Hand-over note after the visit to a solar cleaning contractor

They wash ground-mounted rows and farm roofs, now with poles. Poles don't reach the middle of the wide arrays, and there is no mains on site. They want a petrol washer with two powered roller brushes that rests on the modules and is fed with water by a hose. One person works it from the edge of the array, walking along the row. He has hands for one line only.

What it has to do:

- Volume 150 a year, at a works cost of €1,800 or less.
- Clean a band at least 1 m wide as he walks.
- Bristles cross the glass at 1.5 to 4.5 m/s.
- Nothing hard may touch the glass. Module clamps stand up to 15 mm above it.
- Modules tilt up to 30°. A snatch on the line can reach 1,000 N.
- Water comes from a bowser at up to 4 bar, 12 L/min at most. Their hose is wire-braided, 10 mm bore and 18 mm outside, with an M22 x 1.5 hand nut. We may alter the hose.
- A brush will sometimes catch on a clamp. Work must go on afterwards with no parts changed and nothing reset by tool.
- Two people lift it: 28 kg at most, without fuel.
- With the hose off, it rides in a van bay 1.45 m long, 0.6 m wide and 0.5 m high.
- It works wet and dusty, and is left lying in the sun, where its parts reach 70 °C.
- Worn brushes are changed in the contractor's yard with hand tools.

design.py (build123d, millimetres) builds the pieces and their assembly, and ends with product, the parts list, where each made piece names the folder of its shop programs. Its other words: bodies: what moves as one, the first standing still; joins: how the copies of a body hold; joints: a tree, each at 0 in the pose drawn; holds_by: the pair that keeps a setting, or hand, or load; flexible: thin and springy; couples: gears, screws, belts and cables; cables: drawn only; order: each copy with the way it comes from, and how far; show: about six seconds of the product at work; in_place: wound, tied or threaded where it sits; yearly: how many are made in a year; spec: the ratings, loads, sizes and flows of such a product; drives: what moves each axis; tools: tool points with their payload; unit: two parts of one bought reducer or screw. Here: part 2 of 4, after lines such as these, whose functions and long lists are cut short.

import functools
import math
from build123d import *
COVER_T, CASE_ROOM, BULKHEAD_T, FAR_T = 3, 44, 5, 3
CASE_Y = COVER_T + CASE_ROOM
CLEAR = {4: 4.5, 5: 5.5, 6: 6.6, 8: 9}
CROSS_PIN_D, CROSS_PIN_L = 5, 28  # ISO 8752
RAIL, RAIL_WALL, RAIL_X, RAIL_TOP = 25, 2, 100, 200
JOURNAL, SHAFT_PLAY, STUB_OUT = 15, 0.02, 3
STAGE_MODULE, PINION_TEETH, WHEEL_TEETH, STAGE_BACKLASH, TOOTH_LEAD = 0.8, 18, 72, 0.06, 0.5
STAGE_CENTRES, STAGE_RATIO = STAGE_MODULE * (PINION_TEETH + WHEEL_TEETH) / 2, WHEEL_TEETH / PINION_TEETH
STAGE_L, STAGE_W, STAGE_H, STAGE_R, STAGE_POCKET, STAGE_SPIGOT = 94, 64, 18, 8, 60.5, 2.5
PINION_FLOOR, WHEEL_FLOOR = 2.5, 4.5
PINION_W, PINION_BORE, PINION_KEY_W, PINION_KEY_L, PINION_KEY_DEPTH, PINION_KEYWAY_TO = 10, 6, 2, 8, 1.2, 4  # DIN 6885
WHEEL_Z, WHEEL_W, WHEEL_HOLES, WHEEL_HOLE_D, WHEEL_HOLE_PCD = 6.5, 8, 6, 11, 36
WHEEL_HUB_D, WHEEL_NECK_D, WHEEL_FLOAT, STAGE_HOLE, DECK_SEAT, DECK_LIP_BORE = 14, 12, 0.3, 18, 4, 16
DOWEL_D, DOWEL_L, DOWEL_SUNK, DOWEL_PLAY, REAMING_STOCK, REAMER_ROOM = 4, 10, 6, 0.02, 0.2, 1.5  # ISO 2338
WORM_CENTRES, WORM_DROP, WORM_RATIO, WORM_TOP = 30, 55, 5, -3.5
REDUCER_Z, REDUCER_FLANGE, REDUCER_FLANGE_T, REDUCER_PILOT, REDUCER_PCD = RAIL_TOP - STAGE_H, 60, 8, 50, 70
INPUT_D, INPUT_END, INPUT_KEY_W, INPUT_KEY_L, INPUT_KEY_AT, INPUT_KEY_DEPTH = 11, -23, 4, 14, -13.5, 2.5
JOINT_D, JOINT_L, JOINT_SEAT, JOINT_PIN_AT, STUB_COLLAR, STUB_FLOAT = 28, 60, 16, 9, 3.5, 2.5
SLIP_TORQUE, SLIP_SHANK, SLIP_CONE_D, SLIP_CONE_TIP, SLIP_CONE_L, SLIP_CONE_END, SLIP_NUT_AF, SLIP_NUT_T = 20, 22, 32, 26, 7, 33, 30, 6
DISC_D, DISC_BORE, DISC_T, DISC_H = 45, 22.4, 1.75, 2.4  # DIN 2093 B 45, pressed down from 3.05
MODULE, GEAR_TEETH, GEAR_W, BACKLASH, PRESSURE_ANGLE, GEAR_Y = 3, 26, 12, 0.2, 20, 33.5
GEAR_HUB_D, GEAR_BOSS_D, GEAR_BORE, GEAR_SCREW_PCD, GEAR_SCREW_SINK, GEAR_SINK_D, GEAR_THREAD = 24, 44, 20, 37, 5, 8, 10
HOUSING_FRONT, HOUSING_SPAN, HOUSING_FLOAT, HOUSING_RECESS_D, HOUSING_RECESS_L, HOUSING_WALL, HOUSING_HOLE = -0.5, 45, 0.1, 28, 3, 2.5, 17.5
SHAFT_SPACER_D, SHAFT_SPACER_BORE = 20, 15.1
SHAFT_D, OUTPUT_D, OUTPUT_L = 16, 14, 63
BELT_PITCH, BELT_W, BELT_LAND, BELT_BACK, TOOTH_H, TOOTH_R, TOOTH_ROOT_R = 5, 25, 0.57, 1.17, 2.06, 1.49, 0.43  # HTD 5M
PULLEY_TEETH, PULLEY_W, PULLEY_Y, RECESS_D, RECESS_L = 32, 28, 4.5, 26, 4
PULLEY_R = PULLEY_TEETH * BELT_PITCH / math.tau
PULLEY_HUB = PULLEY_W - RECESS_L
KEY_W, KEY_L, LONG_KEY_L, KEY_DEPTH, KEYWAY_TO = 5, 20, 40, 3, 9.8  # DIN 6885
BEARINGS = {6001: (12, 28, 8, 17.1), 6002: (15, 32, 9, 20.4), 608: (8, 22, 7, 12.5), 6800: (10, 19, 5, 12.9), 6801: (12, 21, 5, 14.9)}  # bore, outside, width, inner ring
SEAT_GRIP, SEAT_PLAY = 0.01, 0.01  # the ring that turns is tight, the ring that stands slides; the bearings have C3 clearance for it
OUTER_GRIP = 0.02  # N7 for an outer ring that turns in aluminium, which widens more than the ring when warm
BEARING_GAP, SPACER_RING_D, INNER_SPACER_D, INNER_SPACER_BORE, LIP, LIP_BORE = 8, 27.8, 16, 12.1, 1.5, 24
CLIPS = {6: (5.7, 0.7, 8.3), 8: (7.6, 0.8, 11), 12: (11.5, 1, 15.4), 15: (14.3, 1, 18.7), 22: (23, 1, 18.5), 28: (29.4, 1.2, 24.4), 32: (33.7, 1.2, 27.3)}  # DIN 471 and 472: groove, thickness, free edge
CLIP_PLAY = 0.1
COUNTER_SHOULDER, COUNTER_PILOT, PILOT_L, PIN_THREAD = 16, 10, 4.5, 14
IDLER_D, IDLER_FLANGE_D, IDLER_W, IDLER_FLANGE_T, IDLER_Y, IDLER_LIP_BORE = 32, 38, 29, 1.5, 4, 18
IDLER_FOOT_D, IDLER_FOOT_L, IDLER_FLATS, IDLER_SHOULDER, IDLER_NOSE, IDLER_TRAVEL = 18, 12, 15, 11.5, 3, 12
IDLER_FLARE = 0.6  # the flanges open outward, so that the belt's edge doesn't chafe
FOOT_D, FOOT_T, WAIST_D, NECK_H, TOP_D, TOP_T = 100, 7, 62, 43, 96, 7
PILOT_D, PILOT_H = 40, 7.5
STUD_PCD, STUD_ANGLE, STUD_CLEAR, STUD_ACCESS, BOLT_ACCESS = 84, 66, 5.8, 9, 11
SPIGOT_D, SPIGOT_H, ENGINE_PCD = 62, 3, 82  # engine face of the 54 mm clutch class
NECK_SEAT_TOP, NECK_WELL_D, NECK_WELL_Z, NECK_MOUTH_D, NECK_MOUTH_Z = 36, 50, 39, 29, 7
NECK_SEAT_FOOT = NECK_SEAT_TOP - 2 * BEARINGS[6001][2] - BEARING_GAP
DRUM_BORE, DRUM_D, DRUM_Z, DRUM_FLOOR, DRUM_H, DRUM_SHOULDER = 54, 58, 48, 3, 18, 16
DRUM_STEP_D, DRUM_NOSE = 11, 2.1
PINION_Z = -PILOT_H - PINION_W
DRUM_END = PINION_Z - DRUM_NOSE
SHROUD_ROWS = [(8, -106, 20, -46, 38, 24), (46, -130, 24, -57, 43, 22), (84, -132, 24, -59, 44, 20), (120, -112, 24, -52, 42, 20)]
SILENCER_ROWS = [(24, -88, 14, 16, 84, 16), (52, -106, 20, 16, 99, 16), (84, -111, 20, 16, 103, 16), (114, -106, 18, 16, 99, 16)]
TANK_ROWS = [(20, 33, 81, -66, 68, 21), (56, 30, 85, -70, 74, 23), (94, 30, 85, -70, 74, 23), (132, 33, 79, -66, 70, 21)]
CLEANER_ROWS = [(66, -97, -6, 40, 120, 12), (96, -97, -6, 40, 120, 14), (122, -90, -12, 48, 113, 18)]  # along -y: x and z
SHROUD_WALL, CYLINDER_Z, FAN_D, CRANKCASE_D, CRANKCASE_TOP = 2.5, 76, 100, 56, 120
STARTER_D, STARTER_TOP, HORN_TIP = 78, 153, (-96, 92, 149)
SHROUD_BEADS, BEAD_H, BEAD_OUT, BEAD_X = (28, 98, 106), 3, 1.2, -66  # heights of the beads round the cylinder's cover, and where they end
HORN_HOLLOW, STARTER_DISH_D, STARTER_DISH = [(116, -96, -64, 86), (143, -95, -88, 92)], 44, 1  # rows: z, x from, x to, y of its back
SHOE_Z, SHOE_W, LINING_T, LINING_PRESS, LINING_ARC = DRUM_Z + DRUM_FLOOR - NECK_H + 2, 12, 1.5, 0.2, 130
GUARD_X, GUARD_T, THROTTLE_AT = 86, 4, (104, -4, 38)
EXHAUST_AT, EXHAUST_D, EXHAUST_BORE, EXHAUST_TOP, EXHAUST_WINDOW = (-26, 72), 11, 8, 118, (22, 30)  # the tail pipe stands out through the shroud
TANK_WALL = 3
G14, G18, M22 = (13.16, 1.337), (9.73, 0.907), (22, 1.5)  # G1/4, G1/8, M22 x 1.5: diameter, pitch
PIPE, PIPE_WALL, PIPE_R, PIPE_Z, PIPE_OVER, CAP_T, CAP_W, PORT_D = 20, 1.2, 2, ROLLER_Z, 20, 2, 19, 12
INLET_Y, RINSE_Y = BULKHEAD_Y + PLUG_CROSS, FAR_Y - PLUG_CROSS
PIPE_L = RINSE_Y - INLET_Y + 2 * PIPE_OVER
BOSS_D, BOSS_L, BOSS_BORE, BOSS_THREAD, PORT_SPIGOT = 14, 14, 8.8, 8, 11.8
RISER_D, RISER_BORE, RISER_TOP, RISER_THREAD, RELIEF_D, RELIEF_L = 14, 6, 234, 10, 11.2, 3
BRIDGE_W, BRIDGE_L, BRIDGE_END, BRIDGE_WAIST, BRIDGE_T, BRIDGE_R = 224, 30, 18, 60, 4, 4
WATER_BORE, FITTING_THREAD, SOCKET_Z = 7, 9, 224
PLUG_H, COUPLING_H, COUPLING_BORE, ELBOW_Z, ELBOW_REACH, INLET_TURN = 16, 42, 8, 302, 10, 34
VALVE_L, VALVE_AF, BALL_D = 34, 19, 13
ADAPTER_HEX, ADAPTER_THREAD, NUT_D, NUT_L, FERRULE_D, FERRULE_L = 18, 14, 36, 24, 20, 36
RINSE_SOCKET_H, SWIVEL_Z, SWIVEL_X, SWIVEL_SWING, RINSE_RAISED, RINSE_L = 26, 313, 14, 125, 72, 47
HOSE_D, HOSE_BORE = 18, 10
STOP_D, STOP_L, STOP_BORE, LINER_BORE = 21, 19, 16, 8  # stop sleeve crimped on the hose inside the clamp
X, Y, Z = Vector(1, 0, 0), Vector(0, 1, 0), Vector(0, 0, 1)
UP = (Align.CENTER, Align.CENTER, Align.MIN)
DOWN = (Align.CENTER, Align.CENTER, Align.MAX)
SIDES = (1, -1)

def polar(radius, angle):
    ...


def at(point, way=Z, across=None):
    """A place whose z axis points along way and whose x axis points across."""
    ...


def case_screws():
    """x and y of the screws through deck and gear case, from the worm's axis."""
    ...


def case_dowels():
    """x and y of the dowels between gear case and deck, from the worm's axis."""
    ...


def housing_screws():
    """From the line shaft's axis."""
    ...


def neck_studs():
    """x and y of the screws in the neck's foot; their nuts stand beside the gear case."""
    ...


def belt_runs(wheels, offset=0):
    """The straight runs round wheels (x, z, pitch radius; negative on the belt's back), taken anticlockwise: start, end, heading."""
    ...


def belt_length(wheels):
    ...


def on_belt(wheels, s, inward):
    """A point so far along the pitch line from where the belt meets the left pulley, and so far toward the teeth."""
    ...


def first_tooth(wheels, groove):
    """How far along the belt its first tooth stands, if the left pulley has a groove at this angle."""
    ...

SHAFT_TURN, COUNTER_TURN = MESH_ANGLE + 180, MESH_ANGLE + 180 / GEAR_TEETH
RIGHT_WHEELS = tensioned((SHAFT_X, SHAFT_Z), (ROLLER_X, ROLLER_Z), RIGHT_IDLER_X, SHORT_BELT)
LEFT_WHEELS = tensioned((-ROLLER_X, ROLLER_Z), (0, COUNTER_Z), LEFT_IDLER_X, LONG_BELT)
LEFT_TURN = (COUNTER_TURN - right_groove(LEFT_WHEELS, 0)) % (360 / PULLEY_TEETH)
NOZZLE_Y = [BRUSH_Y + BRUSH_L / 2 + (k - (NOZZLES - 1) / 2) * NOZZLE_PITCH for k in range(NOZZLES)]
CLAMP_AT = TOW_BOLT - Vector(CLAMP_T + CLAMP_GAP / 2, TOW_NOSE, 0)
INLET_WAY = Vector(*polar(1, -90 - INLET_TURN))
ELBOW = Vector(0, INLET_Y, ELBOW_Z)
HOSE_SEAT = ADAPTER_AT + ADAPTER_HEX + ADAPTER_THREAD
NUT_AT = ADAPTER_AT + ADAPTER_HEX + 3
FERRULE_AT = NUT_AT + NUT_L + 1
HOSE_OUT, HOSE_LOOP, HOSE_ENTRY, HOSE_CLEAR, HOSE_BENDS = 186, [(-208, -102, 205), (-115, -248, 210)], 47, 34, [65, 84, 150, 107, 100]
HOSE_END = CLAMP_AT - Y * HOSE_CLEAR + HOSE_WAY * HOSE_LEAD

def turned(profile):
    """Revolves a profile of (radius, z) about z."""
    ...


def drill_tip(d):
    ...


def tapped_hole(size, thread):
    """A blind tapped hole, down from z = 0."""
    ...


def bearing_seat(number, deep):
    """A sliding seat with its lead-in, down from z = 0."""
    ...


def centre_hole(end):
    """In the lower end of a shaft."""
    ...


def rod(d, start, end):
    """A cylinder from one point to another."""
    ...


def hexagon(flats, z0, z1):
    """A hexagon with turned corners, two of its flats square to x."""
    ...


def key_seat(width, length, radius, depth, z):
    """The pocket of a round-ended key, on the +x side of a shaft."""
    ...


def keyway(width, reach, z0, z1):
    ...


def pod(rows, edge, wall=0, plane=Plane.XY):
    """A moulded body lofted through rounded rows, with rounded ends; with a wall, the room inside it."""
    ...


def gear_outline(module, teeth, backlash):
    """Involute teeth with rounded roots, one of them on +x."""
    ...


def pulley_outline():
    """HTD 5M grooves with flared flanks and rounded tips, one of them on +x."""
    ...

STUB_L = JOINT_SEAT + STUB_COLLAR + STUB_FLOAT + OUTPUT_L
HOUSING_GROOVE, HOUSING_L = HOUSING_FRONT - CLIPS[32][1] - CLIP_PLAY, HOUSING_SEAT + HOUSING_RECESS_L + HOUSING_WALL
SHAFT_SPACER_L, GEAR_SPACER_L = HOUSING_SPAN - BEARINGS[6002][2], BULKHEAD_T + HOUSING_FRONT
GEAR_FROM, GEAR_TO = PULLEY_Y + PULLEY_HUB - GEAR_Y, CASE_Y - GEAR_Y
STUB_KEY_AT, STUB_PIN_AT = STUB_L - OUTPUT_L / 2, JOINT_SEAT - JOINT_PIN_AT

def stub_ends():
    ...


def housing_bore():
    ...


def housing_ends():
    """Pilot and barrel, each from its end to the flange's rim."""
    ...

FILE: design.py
def make_shaft_housing():
    """Its pilot lies in the bulkhead, which is at z = 0; a V-ring wipes its closed end."""
    pilot, barrel = housing_ends()
    with BuildPart() as housing:
        add(turned([*housing_bore()[::-1], *pilot, *barrel[::-1], (HOUSING_HOLE / 2, HOUSING_L)]))
        add(clip_groove(32, HOUSING_GROOVE), mode=Mode.SUBTRACT)
        with Locations(*housing_screws()):
            Hole(5 / 2)
    return housing.part


def make_shaft_spacer():
    """Lies between the inner rings of the line shaft's bearings."""
    with BuildPart() as sleeve:
        Cylinder(SHAFT_SPACER_D / 2, SHAFT_SPACER_L, align=UP)
        Hole(SHAFT_SPACER_BORE / 2)
    return sleeve.part


def make_gear_spacer():
    """Stops the drive gear on the front bearing's inner ring."""
    with BuildPart() as ring:
        Cylinder(SHAFT_SPACER_D / 2, GEAR_SPACER_L, align=UP)
        Hole(SHAFT_SPACER_BORE / 2)
    return ring.part


def make_output_stub():
    """Keyed in the reducer's slip hub, and pinned in the joint."""
    front, rear = stub_ends()
    with BuildPart() as stub:
        add(turned([(0, 0), *front, *rear[::-1], (0, STUB_L)]))
        add(key_seat(KEY_W, LONG_KEY_L, OUTPUT_D / 2, KEY_DEPTH, STUB_KEY_AT), mode=Mode.SUBTRACT)
        add(rod(CROSS_PIN_D, (-SHAFT_D, 0, STUB_PIN_AT), (SHAFT_D, 0, STUB_PIN_AT)), mode=Mode.SUBTRACT)
    return stub.part


GAITER_AT = 13


def make_shaft_joint():
    r, bore, deep = JOINT_D / 2, OUTPUT_D / 2, JOINT_SEAT + 1
    half = [(0, deep), (bore, deep), (bore, 0), (r - 0.5, 0), (r, 0.5), (r, deep + 3), (r - 3, deep + 6)]
    with BuildPart() as joint:
        add(turned([*half, *[(x, JOINT_L - z) for x, z in half[::-1]]]))
        for z in (JOINT_PIN_AT, JOINT_L - JOINT_PIN_AT):
            add(rod(CROSS_PIN_D, (-JOINT_D, 0, z), (JOINT_D, 0, z)), mode=Mode.SUBTRACT)
    return joint.part


def make_joint_gaiter():
    r, wall = JOINT_D / 2, 1.2
    half = [(r, GAITER_AT), (r, GAITER_AT + 5), (r + 3, GAITER_AT + 11)]
    inside = [*half, (r, JOINT_L / 2), *[(x, JOINT_L - z) for x, z in half[::-1]]]
    return turned([*inside, *[(x + wall, z) for x, z in inside[::-1]]])


def make_key(width, length):
    """Lies along x, on z = 0."""
    with BuildPart() as key:
        with BuildSketch():
            SlotOverall(length, width)
        extrude(amount=width)
    return key.part


def pulley_bore():
    r = JOURNAL / 2
    return [(RECESS_D / 2, PULLEY_W), (RECESS_D / 2, PULLEY_HUB), (r + 0.5, PULLEY_HUB), (r, PULLEY_HUB - 0.5), (r, 0)]


def make_pulley():
    """Its recess goes over the collar of the bearing, or the hub of the gear."""
    with BuildPart() as pulley:
        extrude(pulley_outline(), amount=PULLEY_W)
        add(turned([(0, PULLEY_W), *pulley_bore(), (0, 0)]), mode=Mode.SUBTRACT)
        add(keyway(KEY_W, KEYWAY_TO, 0, PULLEY_HUB), mode=Mode.SUBTRACT)
        add(rod(5, (0, 0, PULLEY_HUB / 2), (0, PULLEY_R, PULLEY_HUB / 2)), mode=Mode.SUBTRACT)
    return pulley.part


def counter_bore():
    r = (BEARINGS[6001][1] - OUTER_GRIP) / 2
    return [(r + 0.5, PULLEY_W), (r, PULLEY_W - 0.5), (r, LIP), (LIP_BORE / 2, LIP), (LIP_BORE / 2, 0)]


def make_counter_pulley():
    """Carries two 6001 bearings, which the counter gear's spigot keeps in."""
    with BuildPart() as pulley:
        extrude(pulley_outline(), amount=PULLEY_W)
        add(turned([(0, PULLEY_W), *counter_bore(), (0, 0)]), mode=Mode.SUBTRACT)
        with Locations((0, 0, PULLEY_W)), PolarLocations(GEAR_SCREW_PCD / 2, 4):
            add(tapped_hole(4, GEAR_THREAD), mode=Mode.SUBTRACT)
    return pulley.part


def make_drive_gear():
    r = JOURNAL / 2
    with BuildPart() as gear:
        extrude(gear_outline(MODULE, GEAR_TEETH, BACKLASH), amount=GEAR_W)
        add(turned([(0, GEAR_FROM), (GEAR_HUB_D / 2 - 0.5, GEAR_FROM), (GEAR_HUB_D / 2, GEAR_FROM + 0.5), (GEAR_HUB_D / 2, GEAR_TO - 0.5), (GEAR_HUB_D / 2 - 0.5, GEAR_TO), (0, GEAR_TO)]))
        add(turned([(0, GEAR_FROM), (r, GEAR_FROM), (r, GEAR_TO - 0.5), (r + 0.5, GEAR_TO), (0, GEAR_TO)]), mode=Mode.SUBTRACT)
        add(keyway(KEY_W, KEYWAY_TO, GEAR_FROM, GEAR_TO), mode=Mode.SUBTRACT)
    return gear.part


COUNTER_BEARINGS = [PULLEY_Y + LIP, PULLEY_Y + LIP + BEARINGS[6001][2] + BEARING_GAP]
COUNTER_SEAT = COUNTER_BEARINGS[1] + BEARINGS[6001][2]


def counter_gear_hub():
    """Spigot and boss, toward the pulley."""
    spigot, end, boss = BEARINGS[6001][1] / 2 - 0.05, COUNTER_SEAT - GEAR_Y, PULLEY_Y + PULLEY_W - GEAR_Y
    return [(spigot - 0.4, end), (spigot, end + 0.4), (spigot, boss), (GEAR_BOSS_D / 2, boss), (GEAR_BOSS_D / 2, 0)]


def make_counter_gear():
    hub_side = counter_gear_hub()
    with BuildPart() as gear:
        extrude(gear_outline(MODULE, GEAR_TEETH, BACKLASH), amount=GEAR_W)
        add(turned([(0, hub_side[0][1]), *hub_side, (0, 0)]))
        Hole(GEAR_BORE / 2)
        with Locations((0, 0, GEAR_W)), PolarLocations(GEAR_SCREW_PCD / 2, 4):
            CounterBoreHole(CLEAR[4] / 2, GEAR_SINK_D / 2, GEAR_SCREW_SINK)
    return gear.part


def counter_pin_ends():
    """Journal and pilot, each from its end to the shoulder; z = 0 is the cover."""
    r, pilot, seat = (BEARINGS[6001][0] - SEAT_PLAY) / 2, (COUNTER_PILOT - SHAFT_PLAY) / 2, COUNTER_SEAT - COVER_T
    return ([(r - 0.5, 0), (r, 0.5), (r, seat), (COUNTER_SHOULDER / 2, seat)],
            [(pilot - 0.5, CASE_ROOM + PILOT_L), (pilot, CASE_ROOM + PILOT_L - 0.5), (pilot, CASE_ROOM), (COUNTER_SHOULDER / 2, CASE_ROOM)])


def clip_groove(size, z):
    """The groove of a circlip, from z up."""
    groove, width = CLIPS[size][0] / 2, CLIPS[size][1] + CLIP_PLAY
    edge = size / 2 + math.copysign(1, size / 2 - groove)
    return turned([(groove, z), (edge, z), (edge, z + width), (groove, z + width)])


COUNTER_GROOVE = COUNTER_BEARINGS[0] - COVER_T - CLIPS[12][1] - CLIP_PLAY


def make_counter_pin():
    journal, pilot = counter_pin_ends()
    with BuildPart() as pin:
        add(turned([(0, 0), *journal, *pilot[::-1], (0, pilot[0][1])]))
        add(clip_groove(12, COUNTER_GROOVE), mode=Mode.SUBTRACT)
        with Locations(at((0, 0, 0), -Z), at((0, 0, pilot[0][1]))):
            add(tapped_hole(6, PIN_THREAD), mode=Mode.SUBTRACT)
    return pin.part


def make_bearing_spacer():
    """Lies between the outer rings of two 6001 bearings."""
    with BuildPart() as ring:
        Cylinder(SPACER_RING_D / 2, BEARING_GAP, align=UP)
        Hole(LIP_BORE / 2)
    return ring.part


IDLER_SEAT = IDLER_W / 2 + BEARINGS[608][2]
IDLER_CLIP = IDLER_SEAT - 2 * BEARINGS[608][2] - CLIPS[22][1] - CLIP_PLAY


def idler_bore():
    r = (BEARINGS[608][1] - OUTER_GRIP) / 2
    return [(r + 0.5, 0), (r, 0.5), (r, IDLER_SEAT), (IDLER_LIP_BORE / 2, IDLER_SEAT), (IDLER_LIP_BORE / 2, IDLER_W)]


def make_idler():
    """Runs on the belt's back, and guides it between its flanges."""
    rim, tread, edge = IDLER_FLANGE_D / 2, IDLER_D / 2, IDLER_FLANGE_T - IDLER_FLARE
    with BuildPart() as idler:
        add(turned([*idler_bore(), (rim, IDLER_W), (rim, IDLER_W - edge), (tread, IDLER_W - IDLER_FLANGE_T), (tread, IDLER_FLANGE_T), (rim, edge), (rim, 0)]))
        add(clip_groove(22, IDLER_CLIP), mode=Mode.SUBTRACT)
    return idler.part


IDLER_PIN_SEAT = CASE_Y - IDLER_Y - IDLER_SEAT
IDLER_GROOVE = IDLER_PIN_SEAT + 2 * BEARINGS[608][2]


def idler_pin_outside():
    r, end = (BEARINGS[608][0] - SEAT_PLAY) / 2, IDLER_GROOVE + IDLER_NOSE
    return [(r - 0.5, end), (r, end - 0.5), (r, IDLER_PIN_SEAT), (IDLER_SHOULDER / 2, IDLER_PIN_SEAT), (IDLER_SHOULDER / 2, IDLER_FOOT_L), (IDLER_FOOT_D / 2, IDLER_FOOT_L)]


def make_idler_pin():
    """Its foot, on z = 0, is clamped over the bulkhead's slot, and has two flats for a spanner."""
    outside = idler_pin_outside()
    with BuildPart() as pin:
        add(turned([(0, outside[0][1]), *outside, (IDLER_FOOT_D / 2, 0), (0, 0)]))
        add(clip_groove(8, IDLER_GROOVE), mode=Mode.SUBTRACT)
        with Locations((0, 0, IDLER_FOOT_L)), GridLocations(IDLER_FLATS + IDLER_FOOT_D, 0, 2, 1):
            Box(IDLER_FOOT_D, IDLER_FOOT_D, IDLER_FOOT_L / 2, align=DOWN, mode=Mode.SUBTRACT)
        with Locations(at((0, 0, 0), -Z)):
            add(tapped_hole(6, PIN_THREAD), mode=Mode.SUBTRACT)
    return pin.part


def belt_tooth():
    """The start, middle and end points of a tooth's three arcs, as (along the belt, inward from the pitch line)."""
    crown, foot = Vector(0, BELT_LAND + TOOTH_H - TOOTH_R), BELT_LAND + TOOTH_ROOT_R
    slope = math.degrees(math.asin((crown.Y - foot) / (TOOTH_R + TOOTH_ROOT_R)))
    root = crown - Vector(*polar(TOOTH_R + TOOTH_ROOT_R, slope))
    side = [root + Vector(*polar(TOOTH_ROOT_R, a)) for a in (-90, (slope - 90) / 2, slope)]
    return [*[(p.X, p.Y) for p in side], (0, BELT_LAND + TOOTH_H), *[(-p.X, p.Y) for p in side[::-1]]]


def belt(wheels, groove):
    """In x and height, as it lies on its wheels."""
    runs, first = belt_runs(wheels, BELT_BACK), first_tooth(wheels, groove)
    teeth = [[on_belt(wheels, first + k * BELT_PITCH + s, inward) for s, inward in belt_tooth()] for k in range(round(belt_length(wheels) / BELT_PITCH))]
    with BuildPart() as body:
        with BuildSketch():
            with BuildLine():
                for k, (a, b, heading) in enumerate(runs):
                    Line(a, b)
                    TangentArc(b, runs[(k + 1) % len(runs)][0], tangent=polar(1, heading))
            make_face()
            with BuildLine():
                add([Edge.make_line(teeth[k - 1][-1], points[0]) for k, points in enumerate(teeth)])
                add([Edge.make_three_point_arc(*points[n:n + 3]) for points in teeth for n in (0, 2, 4)])
            make_face(mode=Mode.SUBTRACT)
        extrude(amount=BELT_W / 2, both=True)
    return body.part


def make_right_belt():
    return belt(RIGHT_WHEELS, SHAFT_TURN)


def make_left_belt():
    return belt(LEFT_WHEELS, LEFT_TURN)


# ---------------------------------------------------------------- neck, clutch and reducer

def neck_bore():
    r = (BEARINGS[6001][1] + SEAT_PLAY) / 2
    return [(NECK_MOUTH_D / 2, -PILOT_H), (NECK_MOUTH_D / 2, NECK_MOUTH_Z - 1), (r, NECK_MOUTH_Z), (r, NECK_SEAT_TOP), (LIP_BORE / 2, NECK_SEAT_TOP), (LIP_BORE / 2, NECK_WELL_Z)]


def neck_ends():
    """Pilot and spigot, each from its end to the flange's rim."""
    pilot, spigot, top = (PILOT_D - SHAFT_PLAY) / 2, SPIGOT_D / 2 - 0.02, NECK_H + SPIGOT_H
    return ([(pilot - 0.5, -PILOT_H), (pilot, 0.5 - PILOT_H), (pilot, 0), (FOOT_D / 2 - 0.5, 0), (FOOT_D / 2, 0.5)],
            [(spigot - 0.8, top), (spigot, top - 0.8), (spigot, NECK_H), (TOP_D / 2 - 0.5, NECK_H), (TOP_D / 2, NECK_H - 0.5)])


NECK_GROOVE = NECK_SEAT_FOOT - CLIPS[28][1] - CLIP_PLAY


def make_neck():
    """Clutch housing: it centres the engine in the gear case and carries the drum's bearings."""
    foot, top = neck_ends()
    waist = [(FOOT_D / 2, FOOT_T), (WAIST_D / 2, FOOT_T), (WAIST_D / 2, NECK_H - TOP_T), (TOP_D / 2, NECK_H - TOP_T)]
    with BuildPart() as neck:
        add(turned([*neck_bore()[::-1], *foot, *waist, *top[::-1], (NECK_WELL_D / 2, top[0][1]), (NECK_WELL_D / 2, NECK_WELL_Z)]))
        add(clip_groove(28, NECK_GROOVE), mode=Mode.SUBTRACT)
        # Each screw is fed and driven straight, through a hole in the other flange
        with Locations(*neck_studs()):
            Cylinder(5 / 2, FOOT_T, align=UP, mode=Mode.SUBTRACT)
        with Locations((0, 0, NECK_H)), Locations(*neck_studs()):
            Cylinder(STUD_ACCESS / 2, TOP_T, align=DOWN, mode=Mode.SUBTRACT)
        with PolarLocations(ENGINE_PCD / 2, 4, 45):
            Cylinder(BOLT_ACCESS / 2, FOOT_T, align=UP, mode=Mode.SUBTRACT)
            Hole(CLEAR[6] / 2)
    return neck.part


def make_inner_spacer():
    """Lies between the inner rings of the drum's bearings."""
    with BuildPart() as ring:
        Cylinder(INNER_SPACER_D / 2, BEARING_GAP, align=UP)
        Hole(INNER_SPACER_BORE / 2)
    return ring.part


DRUM_GROOVES = {12: NECK_SEAT_FOOT - CLIPS[12][1] - CLIP_PLAY, PINION_BORE: PINION_Z - CLIPS[PINION_BORE][1] - CLIP_PLAY}
PINION_KEY_AT = PINION_Z + PINION_W / 2


def drum_outside():
    end, r, step = (PINION_BORE - SHAFT_PLAY) / 2, (BEARINGS[6001][0] + SEAT_GRIP) / 2, NECK_SEAT_FOOT - 4
    return [(end - 0.4, DRUM_END), (end, DRUM_END + 0.4), (end, -PILOT_H), (DRUM_STEP_D / 2, -PILOT_H), (DRUM_STEP_D / 2, step - 1), (r, step), (r, NECK_SEAT_TOP),
            (DRUM_SHOULDER / 2, NECK_SEAT_TOP), (DRUM_SHOULDER / 2, DRUM_Z), (DRUM_D / 2 - 1, DRUM_Z), (DRUM_D / 2, DRUM_Z + 1), (DRUM_D / 2, DRUM_Z + DRUM_H)]


def drum_inside():
    top = DRUM_Z + DRUM_H
    return [(DRUM_BORE / 2 + 0.8, top), (DRUM_BORE / 2, top - 0.8), (DRUM_BORE / 2, DRUM_Z + DRUM_FLOOR), (0, DRUM_Z + DRUM_FLOOR)]


def make_clutch_drum():
    with BuildPart() as drum:
        add(turned([*centre_hole(DRUM_END), *drum_outside(), *drum_inside()]))
        for size, z in DRUM_GROOVES.items():
            add(clip_groove(size, z), mode=Mode.SUBTRACT)
        add(key_seat(PINION_KEY_W, PINION_KEY_L, PINION_BORE / 2, PINION_KEY_DEPTH, PINION_KEY_AT), mode=Mode.SUBTRACT)
    return drum.part


def pinion_blank():
    """Tips and bore, each from the end that slides into mesh, and onto the shaft, first."""
    tip, bore = STAGE_MODULE * (PINION_TEETH + 2) / 2, PINION_BORE / 2
    return [(tip - TOOTH_LEAD, 0), (tip, TOOTH_LEAD), (tip, PINION_W)], [(bore + 0.3, PINION_W), (bore, PINION_W - 0.3), (bore, 0)]


def make_stage_pinion():
    tips, bore = pinion_blank()
    with BuildPart() as pinion:
        extrude(gear_outline(STAGE_MODULE, PINION_TEETH, STAGE_BACKLASH), amount=PINION_W)
        add(turned([tips[0], (tips[1][0] + TOOTH_LEAD, 0), (tips[1][0] + TOOTH_LEAD, 2 * TOOTH_LEAD)]), mode=Mode.SUBTRACT)
        add(turned([(0, PINION_W), *bore, (0, 0)]), mode=Mode.SUBTRACT)
        add(keyway(PINION_KEY_W, PINION_KEYWAY_TO, 0, PINION_W), mode=Mode.SUBTRACT)
    return pinion.part


WHEEL_TOP = STAGE_H + DECK_SEAT - WHEEL_FLOAT
WHEEL_BEARINGS = {6801: 0, 6800: WHEEL_TOP - BEARINGS[6800][2]}  # their lower faces


def wheel_seats():
    """Diameter, lower end and upper end of the stub and of the two bearing seats."""
    return [(INPUT_D - SHAFT_PLAY, INPUT_END, -1), *[(BEARINGS[n][0] + SEAT_GRIP, z, z + BEARINGS[n][2]) for n, z in WHEEL_BEARINGS.items()]]


def wheel_ends(stock=0):
    """Stub and pip, each from its end to the wheel's face, with this stock for grinding."""
    (stub, end, step), (lower, foot, shoulder), (pip, neck, top) = [(d / 2, z0, z1) for d, z0, z1 in wheel_seats()]
    return ([(stub - 0.8, end), (stub + stock, end + 0.8 + stock), (stub + stock, step), (lower + stock, foot), (lower + stock, shoulder), (WHEEL_HUB_D / 2, shoulder), (WHEEL_HUB_D / 2, WHEEL_Z)],
            [(pip - 0.5, top), (pip + stock, top - 0.5 - stock), (pip + stock, neck), (WHEEL_NECK_D / 2, neck), (WHEEL_NECK_D / 2, WHEEL_Z + WHEEL_W)])


def make_stage_wheel():
    """Its own two bearings take the tooth force; its stub, keyed in the hollow worm as a motor's shaft would be, passes only the torque."""
    stub, pip = wheel_ends()
    with BuildPart() as wheel:
        add(turned([(0, INPUT_END), *stub, *pip[::-1], (0, WHEEL_TOP)]))
        extrude(Pos(Z=WHEEL_Z) * gear_outline(STAGE_MODULE, WHEEL_TEETH, STAGE_BACKLASH), amount=WHEEL_W)
        with PolarLocations(WHEEL_HOLE_PCD / 2, WHEEL_HOLES):
            Hole(WHEEL_HOLE_D / 2)
        add(key_seat(INPUT_KEY_W, INPUT_KEY_L, INPUT_D / 2, INPUT_KEY_DEPTH, INPUT_KEY_AT), mode=Mode.SUBTRACT)
    return wheel.part


def gear_case_outline():
    with BuildSketch() as outline:
        with Locations((STAGE_W / 2, 0)):
            RectangleRounded(STAGE_L, STAGE_W, STAGE_R, align=(Align.MAX, Align.CENTER))
    return outline.sketch


def dowel_hole():
    """Reamed as deep as the dowel is driven, down from z = 0."""
    r, core, deep = DOWEL_D / 2, (DOWEL_D - REAMING_STOCK) / 2, DOWEL_SUNK + REAMER_ROOM
    return turned([(0, 0), (r, 0), (r, -DOWEL_SUNK), (core, -DOWEL_SUNK), (core, -deep), (0, -deep - drill_tip(2 * core))])


def make_gear_case():
    """From the worm's axis; packed with grease, shut by the deck, its faces sealed with liquid gasket.
    Its spigot centres the reducer; its smaller pocket, the neck's seat, and the seat of the wheel's lower bearing fix the gears' centres."""
    r = (REDUCER_PILOT - SHAFT_PLAY) / 2
    with BuildPart() as case:
        extrude(gear_case_outline(), amount=STAGE_H)
        add(turned([(0, 0), (r, 0), (r, 0.5 - STAGE_SPIGOT), (r - 0.5, -STAGE_SPIGOT), (0, -STAGE_SPIGOT)]))
        with Locations((-STAGE_CENTRES, 0, PINION_FLOOR)):
            Cylinder(PILOT_D / 2, STAGE_H, align=UP, mode=Mode.SUBTRACT)
        with Locations((0, 0, WHEEL_FLOOR)):
            Cylinder(STAGE_POCKET / 2, STAGE_H, align=UP, mode=Mode.SUBTRACT)
            add(bearing_seat(6801, WHEEL_FLOOR), mode=Mode.SUBTRACT)
        Hole(STAGE_HOLE / 2)
        with Locations(*case_screws()):
            Hole(CLEAR[5] / 2)
        with Locations((0, 0, STAGE_H)), Locations(*case_dowels()):
            add(dowel_hole(), mode=Mode.SUBTRACT)
    return case.part


# The worm as (radius, z), and the radii of wheel and hollow output and the wheel's half width, to the reducer's catalogue sizes
WORM = [(10, WORM_TOP), (10, -22.05), (11.5, -22.05), (11.5, -26), (10, -26), (10, -31), (7.5, -31), (7.5, -76), (5, -76), (5, -89)]
RIM_R, OUTPUT_R, RIM_HALF = 22, 12.5, 8
SLIP_NUT_AT = SLIP_CONE_END + 2 * DISC_H
SLIP_HUB_END = SLIP_NUT_AT + SLIP_NUT_T + 1


def make_reducer_case():
    """From the middle of its input flange."""
    output = at((WORM_CENTRES, 0, -WORM_DROP), Y)
    with BuildPart() as case:
        with BuildSketch(Plane.XZ) as side:
            with Locations((WORM_CENTRES + 40, -WORM_DROP)):
                RectangleRounded(97, 80, 8, align=(Align.MAX, Align.CENTER))
            with Locations((WORM_CENTRES + 8.5, -WORM_DROP)), GridLocations(44, 54, 2, 2):
                Circle(6.5 / 2, mode=Mode.SUBTRACT)
        extrude(amount=28, both=True)
        with Locations((-27, 0, -WORM_DROP)), GridLocations(0, 9, 1, 5):
            Box(12, 4, 60, mode=Mode.SUBTRACT)
        with Locations(output):
            Cylinder(55 / 2, 60)
        with BuildSketch():
            RectangleRounded(REDUCER_FLANGE, REDUCER_FLANGE, 5)
            with Locations(*case_screws()):
                Circle(5 / 2, mode=Mode.SUBTRACT)
        extrude(amount=-REDUCER_FLANGE_T)
        Cylinder(23, 18, align=DOWN)
        Cylinder(REDUCER_PILOT / 2, 3, align=DOWN, mode=Mode.SUBTRACT)
        add(turned([(0, 0), (10.03, 0), (10.03, -22), (12, -22), (12, -78), (5.03, -78), (5.03, -89.05), (0, -89.05)]), mode=Mode.SUBTRACT)
        with Locations(output):
            Cylinder(25, 16.1, mode=Mode.SUBTRACT)
            Cylinder(12.53, OUTPUT_L, mode=Mode.SUBTRACT)
    return case.part


def make_reducer_worm():
    with BuildPart() as worm:
        add(turned([(0, -28), (INPUT_D / 2, -28), (INPUT_D / 2, WORM_TOP), *WORM, (0, WORM[-1][1])]))
        add(keyway(INPUT_KEY_W, 7.3, -28, 0), mode=Mode.SUBTRACT)
    return worm.part


def slip_face(side):
    """One of the two cones that grip the wheel, from its narrow end."""
    return [(SLIP_CONE_TIP / 2, side * (RIM_HALF - SLIP_CONE_L)), (SLIP_CONE_D / 2, side * RIM_HALF)]


def make_reducer_wheel():
    """Bronze rim; only the friction of its two cones joins it to the hollow output."""
    return turned([*slip_face(1), (RIM_R, RIM_HALF), (RIM_R, -RIM_HALF), *slip_face(-1)[::-1]])


def make_slip_hub():
    """The hollow output with the fixed cone; its far end is threaded for the nut that sets the torque."""
    bore, shank, face = OUTPUT_D / 2, SLIP_SHANK / 2, slip_face(-1)
    with BuildPart() as hub:
        add(turned([(bore, -OUTPUT_L / 2), (OUTPUT_R, -OUTPUT_L / 2), (OUTPUT_R, -RIM_HALF), *face[::-1], (shank, face[0][1]), (shank, SLIP_HUB_END), (bore, SLIP_HUB_END)]))
        add(keyway(KEY_W, 9.3, -OUTPUT_L, OUTPUT_L), mode=Mode.SUBTRACT)
    return hub.part


def make_slip_cone():
    bore, face = (SLIP_SHANK + 2 * SHAFT_PLAY) / 2, slip_face(1)
    return turned([(bore, face[0][1]), *face, (OUTPUT_R, RIM_HALF), (OUTPUT_R, SLIP_CONE_END), (bore, SLIP_CONE_END)])


def make_slip_spring():
    """A pack of two disc springs, whose rims meet on z = 0."""
    disc = [(DISC_D / 2, DISC_T), (DISC_BORE / 2, DISC_H), (DISC_BORE / 2, DISC_H - DISC_T)]
    return turned([*disc, (DISC_D / 2 - 1, 0), *[(r, -z) for r, z in disc[::-1]]])


def make_slip_nut():
    with BuildPart() as nut:
        add(hexagon(SLIP_NUT_AF, 0, SLIP_NUT_T))
        Hole(SLIP_SHANK / 2)
    return nut.part


# ---------------------------------------------------------------- engine: one bought unit, all parts from its clutch face

def make_engine_block():
    """Clutch and fan housing, crankcase and finned cylinder."""
    with BuildPart() as block:
        add(turned([(SPIGOT_D / 2, 0), (TOP_D / 2, 0), (TOP_D / 2, 12), (FAN_D / 2, 18), (FAN_D / 2, 42), (CRANKCASE_D / 2, 46), (CRANKCASE_D / 2, CRANKCASE_TOP),
                    (0, CRANKCASE_TOP), (0, 100), (6.03, 100), (6.03, 39), (45, 39), (45, 26), (SPIGOT_D / 2, 26)]))
        add(rod(40, (-20, 0, CYLINDER_Z), (-100, 0, CYLINDER_Z)))
        with BuildSketch(*[Plane.YZ.offset(-54 - 7 * k) for k in range(7)]):
            with Locations((0, CYLINDER_Z)):
                RectangleRounded(60, 58, 8)
        extrude(amount=2)
        with BuildSketch(Plane.YZ.offset(-100)):
            with Locations((-4, CYLINDER_Z)):
                RectangleRounded(54, 48, 10)
        extrude(amount=-16)
        with Locations((0, 0, 12)), PolarLocations(FAN_D / 2 - 1, 2, -100, 76):  # ribs of the fan housing
            Box(7, 3, 30, align=UP)
        with PolarLocations(ENGINE_PCD / 2, 4, 45):
            Cylinder(6 / 2, 13, align=UP, mode=Mode.SUBTRACT)
    return block.part


def make_engine_rotor():
    """Crankshaft, flywheel and the two shoes of the centrifugal clutch, thrown out as they are at working speed."""
    with BuildPart() as rotor:
        with BuildSketch(Plane.XY.offset(SHOE_Z)):
            Circle(DRUM_BORE / 2 - LINING_T)
            Circle(DRUM_BORE / 2 - 10, mode=Mode.SUBTRACT)
            Rectangle(DRUM_BORE, 10, mode=Mode.SUBTRACT)
        extrude(amount=SHOE_W)
        with Locations((0, 0, SHOE_Z)), PolarLocations(DRUM_BORE / 2 - 6, 2, 35):
            Cylinder(4, 18, align=UP)
        add(turned([(0, 27), (43, 27), (43, 38.95), (6, 38.95), (6, 99.95), (0, 99.95)]))
    return rotor.part


def make_clutch_lining():
    """Rubber-bonded friction lining of one shoe, which centrifugal force presses on the drum."""
    with BuildPart() as lining:
        with BuildSketch(Plane.XZ):
            with Locations((DRUM_BORE / 2 - LINING_T, SHOE_Z)):
                Rectangle(LINING_T + LINING_PRESS, SHOE_W, align=Align.MIN)
        revolve(axis=Axis.Z, revolution_arc=LINING_ARC)
    return lining.part

def make_engine_shroud():
    x, y, z = HORN_TIP
    with BuildPart() as shroud:
        add(pod(SHROUD_ROWS, 9))
        add(pod(SILENCER_ROWS, 7))
        with BuildSketch(Plane.XY.offset(108)):
            with Locations((x + 20, y - 7)):
                RectangleRounded(54, 22, 4)
        with BuildSketch(Plane.XY.offset(z)):
            with Locations((x + 3, y)):
                RectangleRounded(12, 6, 2)
        loft()
        for z, left, right, back in HORN_HOLLOW:  # the horn is open toward the cylinder
            with BuildSketch(Plane.XY.offset(z)):
                with Locations((left, back)):
                    Rectangle(right - left, 20, align=(Align.MIN, Align.MAX))
        loft(mode=Mode.SUBTRACT)
        proud = pod(SHROUD_ROWS, 9, -BEAD_OUT)
        for z in SHROUD_BEADS:
            with BuildPart(mode=Mode.PRIVATE) as bead:
                add(proud)
                with Locations((BEAD_X, 0, z)):
                    Box(100, 200, BEAD_H, align=(Align.MAX, Align.CENTER, Align.MIN), mode=Mode.INTERSECT)
            add(bead.part)
        # bezel round the plug cover, raised panel of the front louvres, and ribs between the top ones
        with BuildPart(mode=Mode.PRIVATE) as bezel:
            with Locations((-127, -28, CYLINDER_Z - 4)):
                Box(18, 38, 46)
            fillet(bezel.edges(), 2.5)
        add(bezel.part)
        with BuildPart(mode=Mode.PRIVATE) as panel:
            add(Pos(X=-1.5) * pod(SILENCER_ROWS, 7))
            with Locations((-108, 66, 69)):
                Box(40, 38, 66, mode=Mode.INTERSECT)
        add(panel.part)
        with BuildSketch(Plane.XY.offset(CRANKCASE_TOP - 1)):
            with Locations(*[(-58 - 12 * k, -7) for k in range(4)]):
                SlotOverall(68, 3, rotation=90)
        extrude(amount=3.5)
        add(pod(SHROUD_ROWS, 9, SHROUD_WALL), mode=Mode.SUBTRACT)
        add(pod(SILENCER_ROWS, 7, SHROUD_WALL), mode=Mode.SUBTRACT)
        # openings for fan housing, crankcase, carburettor and plug
        Cylinder(FAN_D / 2 + 0.3, 47, align=UP, mode=Mode.SUBTRACT)
        Cylinder(CRANKCASE_D / 2 + 0.3, 130, align=UP, mode=Mode.SUBTRACT)
        with Locations((-22, -50, 0)):
            Box(120, 60, 100, align=(Align.MIN, Align.CENTER, Align.MIN), mode=Mode.SUBTRACT)
        with Locations((-52, -56, 80)):
            Box(40, 24, 44, mode=Mode.SUBTRACT)
        with Locations((-130, -28, CYLINDER_Z - 4)):
            Box(24, 30, 38, mode=Mode.SUBTRACT)
        # louvres before, beside and over the silencer, and over the cylinder
        with Locations(*[(-108, 66, 42 + 6 * k) for k in range(10)]):
            Box(24, 30, 2.6, mode=Mode.SUBTRACT)
        with Locations(*[(-44, 100, 50 + 8 * k) for k in range(6)]):
            Box(66, 16, 3.4, mode=Mode.SUBTRACT)
        with Locations(*[(-44 + 9 * k, 72, 114) for k in range(6)]):
            Box(4, 30, 8, mode=Mode.SUBTRACT)
        with Locations(*[(-52 - 12 * k, -7, CRANKCASE_TOP) for k in range(4)]):
            Box(5, 62, 8, mode=Mode.SUBTRACT)
        with Locations((*EXHAUST_AT, SILENCER_ROWS[-1][0])):
            Box(*EXHAUST_WINDOW, 8, mode=Mode.SUBTRACT)
    return shroud.part


def make_plug_cover():
    with BuildPart() as cover:
        with BuildSketch(Plane.YZ.offset(-124)):
            with Locations((-28, CYLINDER_Z - 4)):
                Rectangle(30, 38)
        extrude(amount=-18)
        fillet(cover.faces().sort_by(Axis.X)[0].edges(), 4)
        add(rod(12, (-124, -22, CYLINDER_Z), (-116, -22, CYLINDER_Z)))
    return cover.part


def make_silencer():
    with BuildPart() as silencer:
        with Locations((-48, 68, 72)):
            Box(88, 42, 58)
        fillet(silencer.edges(), 8)
        add(rod(16, (-40, 47, CYLINDER_Z), (-40, 20, CYLINDER_Z)))
        add(rod(EXHAUST_D, (*EXHAUST_AT, 100), (*EXHAUST_AT, EXHAUST_TOP)))
        add(rod(EXHAUST_BORE, (*EXHAUST_AT, 90), (*EXHAUST_AT, EXHAUST_TOP)), mode=Mode.SUBTRACT)
    return silencer.part


def make_carburettor():
    with BuildPart() as carburettor:
        with Locations((-52, -50, 80)):
            Box(32, 32, 34)
        fillet(carburettor.edges().filter_by(Axis.Y), 4)
        add(rod(14, (-43.5, -34, CYLINDER_Z), (-43.5, -20, CYLINDER_Z)))
    return carburettor.part


def make_air_cleaner():
    face, seam, (x, z) = CLEANER_ROWS[-1][0], 78, (-51, 81)
    _, left, right, low, high, corner = CLEANER_ROWS[0]
    with BuildPart() as cleaner:
        add(pod(CLEANER_ROWS, 5, plane=Plane.XZ))
        with BuildSketch(Plane.XZ.offset(seam)):  # seam between base and lid
            with Locations(((left + right) / 2, (low + high) / 2)):
                Rectangle(200, 200)
                RectangleRounded(right - left - 2, high - low - 2, corner, mode=Mode.SUBTRACT)
        extrude(amount=1.2, mode=Mode.SUBTRACT)
        add(rod(52, (x, -face, z), (x, -face - 2, z)))
        with BuildSketch(Plane.XZ.offset(face)):
            with Locations((x, z)):
                Circle(21)
                with PolarLocations(24, 8):
                    Circle(5, mode=Mode.SUBTRACT)
        extrude(amount=9)
        with Locations((x, -face - 9, z)):
            Box(36, 10, 6, rotation=(0, 35, 0))
    return cleaner.part


def make_starter():
    """Recoil starter with its grip."""
    r, foot = STARTER_D / 2, CRANKCASE_TOP
    outlet, grip = Vector(-22, -24, 139), Vector(-46, -50, 153)
    with BuildPart() as starter:
        add(turned([(0, foot), (r + 2, foot), (r + 2, foot + 4), (r, foot + 6), (r - 2, STARTER_TOP - 6), (r - 8, STARTER_TOP - 1), (r - 14, STARTER_TOP), (0, STARTER_TOP)]))
        with Locations((0, 0, STARTER_TOP)):
            Cylinder(STARTER_DISH_D / 2, STARTER_DISH, align=DOWN, mode=Mode.SUBTRACT)
        with Locations((0, 0, foot + 17)), PolarLocations(r, 18, 10):
            Box(8, 4, 14, mode=Mode.SUBTRACT)
        for a in (100, 175, 280):  # lugs, with the heads of their screws
            with Locations((*polar(r + 4, a), foot)):
                Cylinder(5.5, 6, align=UP)
                add(Pos(Z=6) * make_button_screw(5, 5))
        add(rod(14, outlet, grip))
        with BuildSketch(Plane(origin=grip, z_dir=grip - outlet, x_dir=(grip - outlet).cross(Vector(1, -0.2, -0.4)))):
            SlotOverall(58, 15)
        extrude(amount=11)
        fillet(starter.faces().sort_by(Axis(grip, grip - outlet))[-1].edges(), 5)
        with Locations((TANK_ROWS[1][1] - 0.5, 0, foot)):
            Box(20, STARTER_D, 14, align=(Align.MIN, Align.CENTER, Align.MIN), mode=Mode.SUBTRACT)
    return starter.part


FILLER, FILLER_WAY = Vector(58, -42, 119), Vector(0, -0.6, 0.8)


def make_fuel_tank():
    with BuildPart() as room:
        add(pod(TANK_ROWS, 17, TANK_WALL))
        Cylinder(FAN_D / 2 + 0.3 + TANK_WALL, 47 + TANK_WALL, align=UP, mode=Mode.SUBTRACT)
    with BuildPart() as tank:
        add(pod(TANK_ROWS, 17))
        add(rod(30, FILLER, FILLER + FILLER_WAY * 26))
        Cylinder(FAN_D / 2 + 0.3, 47, align=UP, mode=Mode.SUBTRACT)
        add(room.part, mode=Mode.SUBTRACT)
        add(rod(22, FILLER - FILLER_WAY * 12, FILLER + FILLER_WAY * 26), mode=Mode.SUBTRACT)
    return tank.part


def make_fuel_cap():
    seat = Plane(origin=FILLER + FILLER_WAY * 26, z_dir=FILLER_WAY, x_dir=X)
    with BuildPart() as cap:
        with BuildSketch(seat):
            Circle(21)
            with PolarLocations(24, 8):
                Circle(5, mode=Mode.SUBTRACT)
        extrude(amount=15)
        chamfer(cap.faces().sort_by(Axis(FILLER, FILLER_WAY))[-1].edges(), 1.5)
    return cap.part


def make_tank_guard():
    """A frame round the tank's outer face, with a foot under the tank and a strap over it."""
    low, high, bend = TANK_ROWS[0][0], TANK_ROWS[-1][0], 20
    with BuildPart() as guard:
        with BuildSketch(Plane.XZ):
            with Locations((GUARD_X + GUARD_T, (low + high) / 2)):
                RectangleRounded(200, high - low + 2 * GUARD_T, bend + GUARD_T, align=(Align.MAX, Align.CENTER))
            with Locations((GUARD_X, (low + high) / 2)):
                RectangleRounded(200, high - low, bend, align=(Align.MAX, Align.CENTER), mode=Mode.SUBTRACT)
            with Locations((FAN_D / 2 + 0.5, 0)):
                Rectangle(400, 400, align=(Align.MAX, Align.CENTER), mode=Mode.SUBTRACT)
        extrude(amount=40, both=True)
        with BuildSketch(Plane.YZ.offset(GUARD_X - 10)):
            with Locations((0, 86)):
                RectangleRounded(52, 50, 8)
        extrude(amount=20, mode=Mode.SUBTRACT)
        with Locations((FAN_D / 2, -40, high), (FAN_D / 2, 40, high)):
            Box(60, 46, 20, mode=Mode.SUBTRACT)
        with Locations(THROTTLE_PAD):
            Box(THROTTLE_THREAD, 12, THROTTLE_PAD_H, align=(Align.MAX, Align.CENTER, Align.CENTER))
        with Locations(*THROTTLE_BOLTS):
            Cylinder(5 / 2, THROTTLE_THREAD, rotation=(0, -90, 0), align=UP, mode=Mode.SUBTRACT)
    return guard.part


THROTTLE_THREAD, THROTTLE_PITCH, THROTTLE_PAD_H = 12, 13, 25
THROTTLE_PAD = Vector(GUARD_X + THROTTLE_THREAD, THROTTLE_AT[1] - 26, 52)
THROTTLE_BOLTS = [THROTTLE_PAD + Z * (s * THROTTLE_PITCH / 2) for s in SIDES]
THROTTLE_IDLE, THROTTLE_SWING, THROTTLE_L = 22, 50, 34


def make_throttle_body():
    """From the lever's pivot; the stop button's housing stands on it."""
    pad = THROTTLE_PAD - Vector(THROTTLE_AT)
    with BuildPart() as body:
        Cylinder(13, 16, rotation=(90, 0, 0), align=UP)
        fillet(body.edges().filter_by(GeomType.CIRCLE), 2)
        with Locations((pad.X, pad.Y - 6, pad.Z)):
            Box(4, 17, THROTTLE_PAD_H, align=(Align.MIN, Align.MIN, Align.CENTER))
        with Locations((0, -8, 8)):
            Box(16, 14, 14, align=UP)
        for bolt in THROTTLE_BOLTS:
            add(rod(CLEAR[5], bolt - Vector(THROTTLE_AT), bolt - Vector(THROTTLE_AT) + X * 4), mode=Mode.SUBTRACT)
        add(rod(6.06, (0, 0, 0), (0, -12, 0)), mode=Mode.SUBTRACT)
    return body.part


def make_throttle_lever():
    with BuildPart() as lever:
        with BuildSketch(Plane.XZ.offset(-0.05)):
            Circle(11)
            SlotCenterPoint((THROTTLE_L / 2 - 2, 0), (THROTTLE_L - 5, 0), 10)
        extrude(amount=-10)
        fillet(lever.faces().sort_by(Axis.Y)[-1].edges(), 2)
        add(rod(6, (0, 1, 0), (0, -11.5, 0)))
    return lever.part


def make_stop_button():
    with BuildPart() as button:
        Cylinder(5.5, 4, align=UP)
        fillet(button.edges().sort_by(Axis.Z)[-1], 1.5)
    return button.part


# ---------------------------------------------------------------- water

def pipe_ports():
    """y of the risers' ports, on top, and of the nozzles' ports, in both sides."""
    start = INLET_Y - PIPE_OVER
    return [INLET_Y - start, RINSE_Y - start], [y - start for y in NOZZLE_Y]


def make_spray_pipe():
    risers, nozzles = pipe_ports()
    with BuildPart() as pipe:
        with BuildSketch(Plane.XZ):
            RectangleRounded(PIPE, PIPE, PIPE_R)
            RectangleRounded(PIPE - 2 * PIPE_WALL, PIPE - 2 * PIPE_WALL, PIPE_R - PIPE_WALL, mode=Mode.SUBTRACT)
        extrude(amount=PIPE_L, dir=Y)
        with Locations(*[(0, y) for y in risers]):
            Cylinder(PORT_D / 2, PIPE, align=UP, mode=Mode.SUBTRACT)
        for y in nozzles:
            add(rod(PORT_D, (-PIPE, y, 0), (PIPE, y, 0)), mode=Mode.SUBTRACT)
    return pipe.part


def make_pipe_cap():
    with BuildPart() as cap:
        with BuildSketch():
            RectangleRounded(CAP_W, CAP_W, PIPE_R - (PIPE - CAP_W) / 2)
        extrude(amount=CAP_T)
    return cap.part


def port_spigot(d):
    """The end that locates a boss or riser in the pipe's wall; its shoulder is on z = 0."""
    return [(PORT_SPIGOT / 2 - 0.3, -PIPE_WALL), (PORT_SPIGOT / 2, 0.3 - PIPE_WALL), (PORT_SPIGOT / 2, 0), (d / 2, 0)]


def make_nozzle_boss():
    return turned([(BOSS_BORE / 2, -PIPE_WALL), *port_spigot(BOSS_D), (BOSS_D / 2, BOSS_L), (G18[0] / 2, BOSS_L), (G18[0] / 2, BOSS_L - BOSS_THREAD), (BOSS_BORE / 2, BOSS_L - BOSS_THREAD)])


RISER_L = RISER_TOP - PIPE_Z - PIPE / 2


def make_riser():
    r, relief = G14[0] / 2, RISER_L - RISER_THREAD
    thread = [(RISER_D / 2, relief - RELIEF_L), (RELIEF_D / 2, relief - RELIEF_L), (RELIEF_D / 2, relief), (r, relief), (r, RISER_L - 1), (r - 1, RISER_L)]
    return turned([(RISER_BORE / 2, -PIPE_WALL), *port_spigot(RISER_D), *thread, (RISER_BORE / 2, RISER_L)])


def make_pipe_bridge():
    """Widest round the riser, where it is bent most."""
    side = [(-BRIDGE_W / 2, -BRIDGE_END / 2), (-BRIDGE_WAIST, -BRIDGE_END / 2), (-BRIDGE_L / 2, -BRIDGE_L / 2)]
    side += [(-x, y) for x, y in side[::-1]]
    with BuildPart() as bridge:
        with BuildSketch() as outline:
            Polygon(*side, *[(-x, -y) for x, y in side], align=None)
            fillet([v for v in outline.vertices() if abs(v.X) > BRIDGE_WAIST + 1], BRIDGE_R)
            Circle(RISER_D / 2 + 0.15, mode=Mode.SUBTRACT)
            with GridLocations(2 * RAIL_X, 0, 2, 1):
                Circle(CLEAR[6] / 2, mode=Mode.SUBTRACT)
        extrude(amount=BRIDGE_T)
    return bridge.part


def fan_tip(r, z0, z1):
    """A domed tip with the vee slit of a flat fan."""
    with BuildPart() as tip:
        with Locations((0, 0, z0)):
            Cylinder(r, z1 - z0, align=UP)
        fillet(tip.edges().sort_by(Axis.Z)[-1], r * 0.6)
        with BuildSketch(Plane.YZ):
            Polygon((0, z1 - 2), (1, z1), (-1, z1), align=None)
        extrude(amount=r, both=True, mode=Mode.SUBTRACT)
    return tip.part


NOZZLE_THREAD, NOZZLE_L, ORIFICE, RINSE_ORIFICE = 6, 13, 0.8, 1.4


def make_fan_nozzle():
    with BuildPart() as nozzle:
        Cylinder(G18[0] / 2, NOZZLE_THREAD, align=DOWN)
        add(hexagon(13, 0, 7))
        add(fan_tip(4.5, 7, NOZZLE_L))
        add(turned([(0, -NOZZLE_THREAD), (2.5, -NOZZLE_THREAD), (2.5, 8), (ORIFICE / 2, 10), (ORIFICE / 2, NOZZLE_L), (0, NOZZLE_L)]), mode=Mode.SUBTRACT)
    return nozzle.part


def make_coupling_plug():
    with BuildPart() as plug:
        add(hexagon(17, 0, PLUG_H))
        add(rod(G14[0], (0, 0, 0), (0, 0, RISER_THREAD)), mode=Mode.SUBTRACT)
        Hole(COUPLING_BORE / 2)
    return plug.part


def make_coupling_body():
    seat = COUPLING_H - FITTING_THREAD
    with BuildPart() as body:
        add(turned([(0, 0), (9, 0), (10.5, 1.5), (10.5, 7), (11.3, 7.5), (11.3, 10), (10, 10.5), (10, 24), (8.5, 24), (8.5, COUPLING_H), (0, COUPLING_H)]))
        add(hexagon(21, 23, 37))
        add(turned([(0, 0), (COUPLING_BORE / 2, 0), (COUPLING_BORE / 2, 12), (5.2, 13), (5.2, seat - 1), (G14[0] / 2, seat - 1), (G14[0] / 2, COUPLING_H), (0, COUPLING_H)]), mode=Mode.SUBTRACT)
    return body.part


def make_strainer():
    """Thimble screen in the coupling."""
    with BuildPart() as strainer:
        add(turned([(3.8, 1), (6.2, 1), (6.2, 0), (4.2, 0), (4.2, -15), (0, -15), (0, -14.6), (3.8, -14.6)]))
        with Locations((0, 0, -8)), PolarLocations(4, 8):
            Box(2, 1.6, 11, mode=Mode.SUBTRACT)
    return strainer.part


ELBOW_DROP = ELBOW_Z - SOCKET_Z - PLUG_H - COUPLING_H


def make_elbow():
    """From its corner: one leg down, one along x."""
    low, reach = -ELBOW_DROP - FITTING_THREAD, ELBOW_REACH + FITTING_THREAD
    with BuildPart() as elbow:
        Box(13.6, 13.6, 13.6)
        fillet(elbow.edges(), 3)
        add(rod(G14[0], (0, 0, 0), (0, 0, low)))
        add(rod(G14[0], (3, 0, 0), (reach, 0, 0)))
        add(hexagon(15, -ELBOW_DROP, 7 - ELBOW_DROP))
        add(rod(WATER_BORE, (0, 0, 4), (0, 0, low)), mode=Mode.SUBTRACT)
        add(rod(WATER_BORE - 0.5, (0, 0, 0), (reach, 0, 0)), mode=Mode.SUBTRACT)
    return elbow.part


def make_valve_body():
    """From the ball's centre: the water runs along z, the stem along x."""
    with BuildPart() as body:
        add(hexagon(VALVE_AF, -VALVE_L / 2, VALVE_L / 2))
        add(rod(11, (0, 0, 0), (VALVE_AF / 2 + 2.5, 0, 0)))
        for s in SIDES:
            add(rod(G14[0], (0, 0, s * VALVE_L / 2), (0, 0, s * (VALVE_L / 2 - FITTING_THREAD))), mode=Mode.SUBTRACT)
        Hole(WATER_BORE / 2)
        Sphere(BALL_D / 2 + 0.05, rotation=(0, 90, 45), mode=Mode.SUBTRACT)
        add(rod(5.06, (0, 0, 0), (VALVE_AF, 0, 0)), mode=Mode.SUBTRACT)
    return body.part


def make_valve_lever():
    """Ball, stem and lever, open."""
    seat = VALVE_AF / 2 + 2.55
    with BuildPart() as lever:
        with BuildSketch(Plane.YZ.offset(seat + 4)):
            SlotCenterPoint((0, 6), (0, 15), 9, rotation=0)
        extrude(amount=7)
        fillet(lever.faces().sort_by(Axis.X)[-1].edges(), 2)
        add(rod(10, (seat, 0, 0), (seat + 6, 0, 0)))
        add(rod(5, (0, 0, 0), (seat, 0, 0)))
        Sphere(BALL_D / 2, rotation=(0, 90, 45))
        Cylinder(WATER_BORE / 2, BALL_D + 1, mode=Mode.SUBTRACT)
    return lever.part


def make_hose_adapter():
    with BuildPart() as adapter:
        Cylinder(G14[0] / 2, FITTING_THREAD, align=DOWN)
        add(hexagon(22.5, 0, ADAPTER_HEX))
        add(rod(M22[0], (0, 0, ADAPTER_HEX), (0, 0, ADAPTER_HEX + ADAPTER_THREAD)))
        Hole(WATER_BORE / 2)
    return adapter.part


def make_hose_nut():
    room = HOSE_SEAT - NUT_AT + 3
    with BuildPart() as nut:
        add(turned([(7.1, room), (M22[0] / 2, room), (M22[0] / 2, 0), (NUT_D / 2 - 2, 0), (NUT_D / 2, 2), (NUT_D / 2, NUT_L - 3), (NUT_D / 2 - 3, NUT_L), (7.1, NUT_L)]))
        with PolarLocations(NUT_D / 2 + 1.5, 8):
            Cylinder(4, NUT_L, align=UP, mode=Mode.SUBTRACT)
    return nut.part


def make_hose_ferrule():
    """Stem and crimped sleeve, from the face that seats on the adapter."""
    start, r = FERRULE_AT - HOSE_SEAT, FERRULE_D / 2
    end = start + FERRULE_L
    crimps = [p for z in (start + 12, start + 22) for p in ((r, z), (r - 0.4, z + 1), (r, z + 2))]
    return turned([(WATER_BORE / 2, 0), (9.5, 0), (9.5, 3), (7, 3), (7, start), (r - 1, start), (r, start + 1), *crimps, (r, end), (HOSE_D / 2, end), (HOSE_D / 2, start + 4),
                   (HOSE_BORE / 2, start + 4), (HOSE_BORE / 2, end - 2), (WATER_BORE / 2, end - 2)])


def make_hose():
    """The machine's end of the hose, as it hangs."""
    # The hose runs on to the operator and the tap
    start = ELBOW + INLET_WAY * (FERRULE_AT + 4)
    with BuildPart() as hose:
        with BuildLine() as run:
            FilletPolyline(start, ELBOW + INLET_WAY * HOSE_OUT, *HOSE_LOOP, CLAMP_AT + Y * HOSE_ENTRY, CLAMP_AT - Y * HOSE_CLEAR, HOSE_END, radius=HOSE_BENDS)
        with BuildSketch(Plane(origin=start, z_dir=INLET_WAY)):
            Circle(HOSE_D / 2)
            Circle(HOSE_BORE / 2, mode=Mode.SUBTRACT)
        sweep(path=run.wire())
    return hose.part


def make_hose_stop():
    """Sleeve crimped over the hose and its liner; the operator's pull draws its end against the clamp's lip."""
    r = STOP_D / 2
    crimps = [p for z in (STOP_L / 3, 2 * STOP_L / 3) for p in ((r, z - 1), (r - 0.4, z), (r, z + 1))]
    return turned([(STOP_BORE / 2, 0), (r, 0), *crimps, (r, STOP_L), (STOP_BORE / 2, STOP_L)])


def make_hose_liner():
    return make_washer(LINER_BORE, HOSE_BORE, STOP_L)


def make_rinse_socket():
    with BuildPart() as socket:
        add(hexagon(17, 0, RINSE_SOCKET_H))
        add(rod(G14[0], (0, 0, RINSE_SOCKET_H), (0, 0, RINSE_SOCKET_H + FITTING_THREAD)))
        add(rod(G14[0], (0, 0, 0), (0, 0, RISER_THREAD)), mode=Mode.SUBTRACT)
        Hole(WATER_BORE / 2)
    return socket.part


SWIVEL_DROP = SWIVEL_Z - SOCKET_Z - RINSE_SOCKET_H - VALVE_L
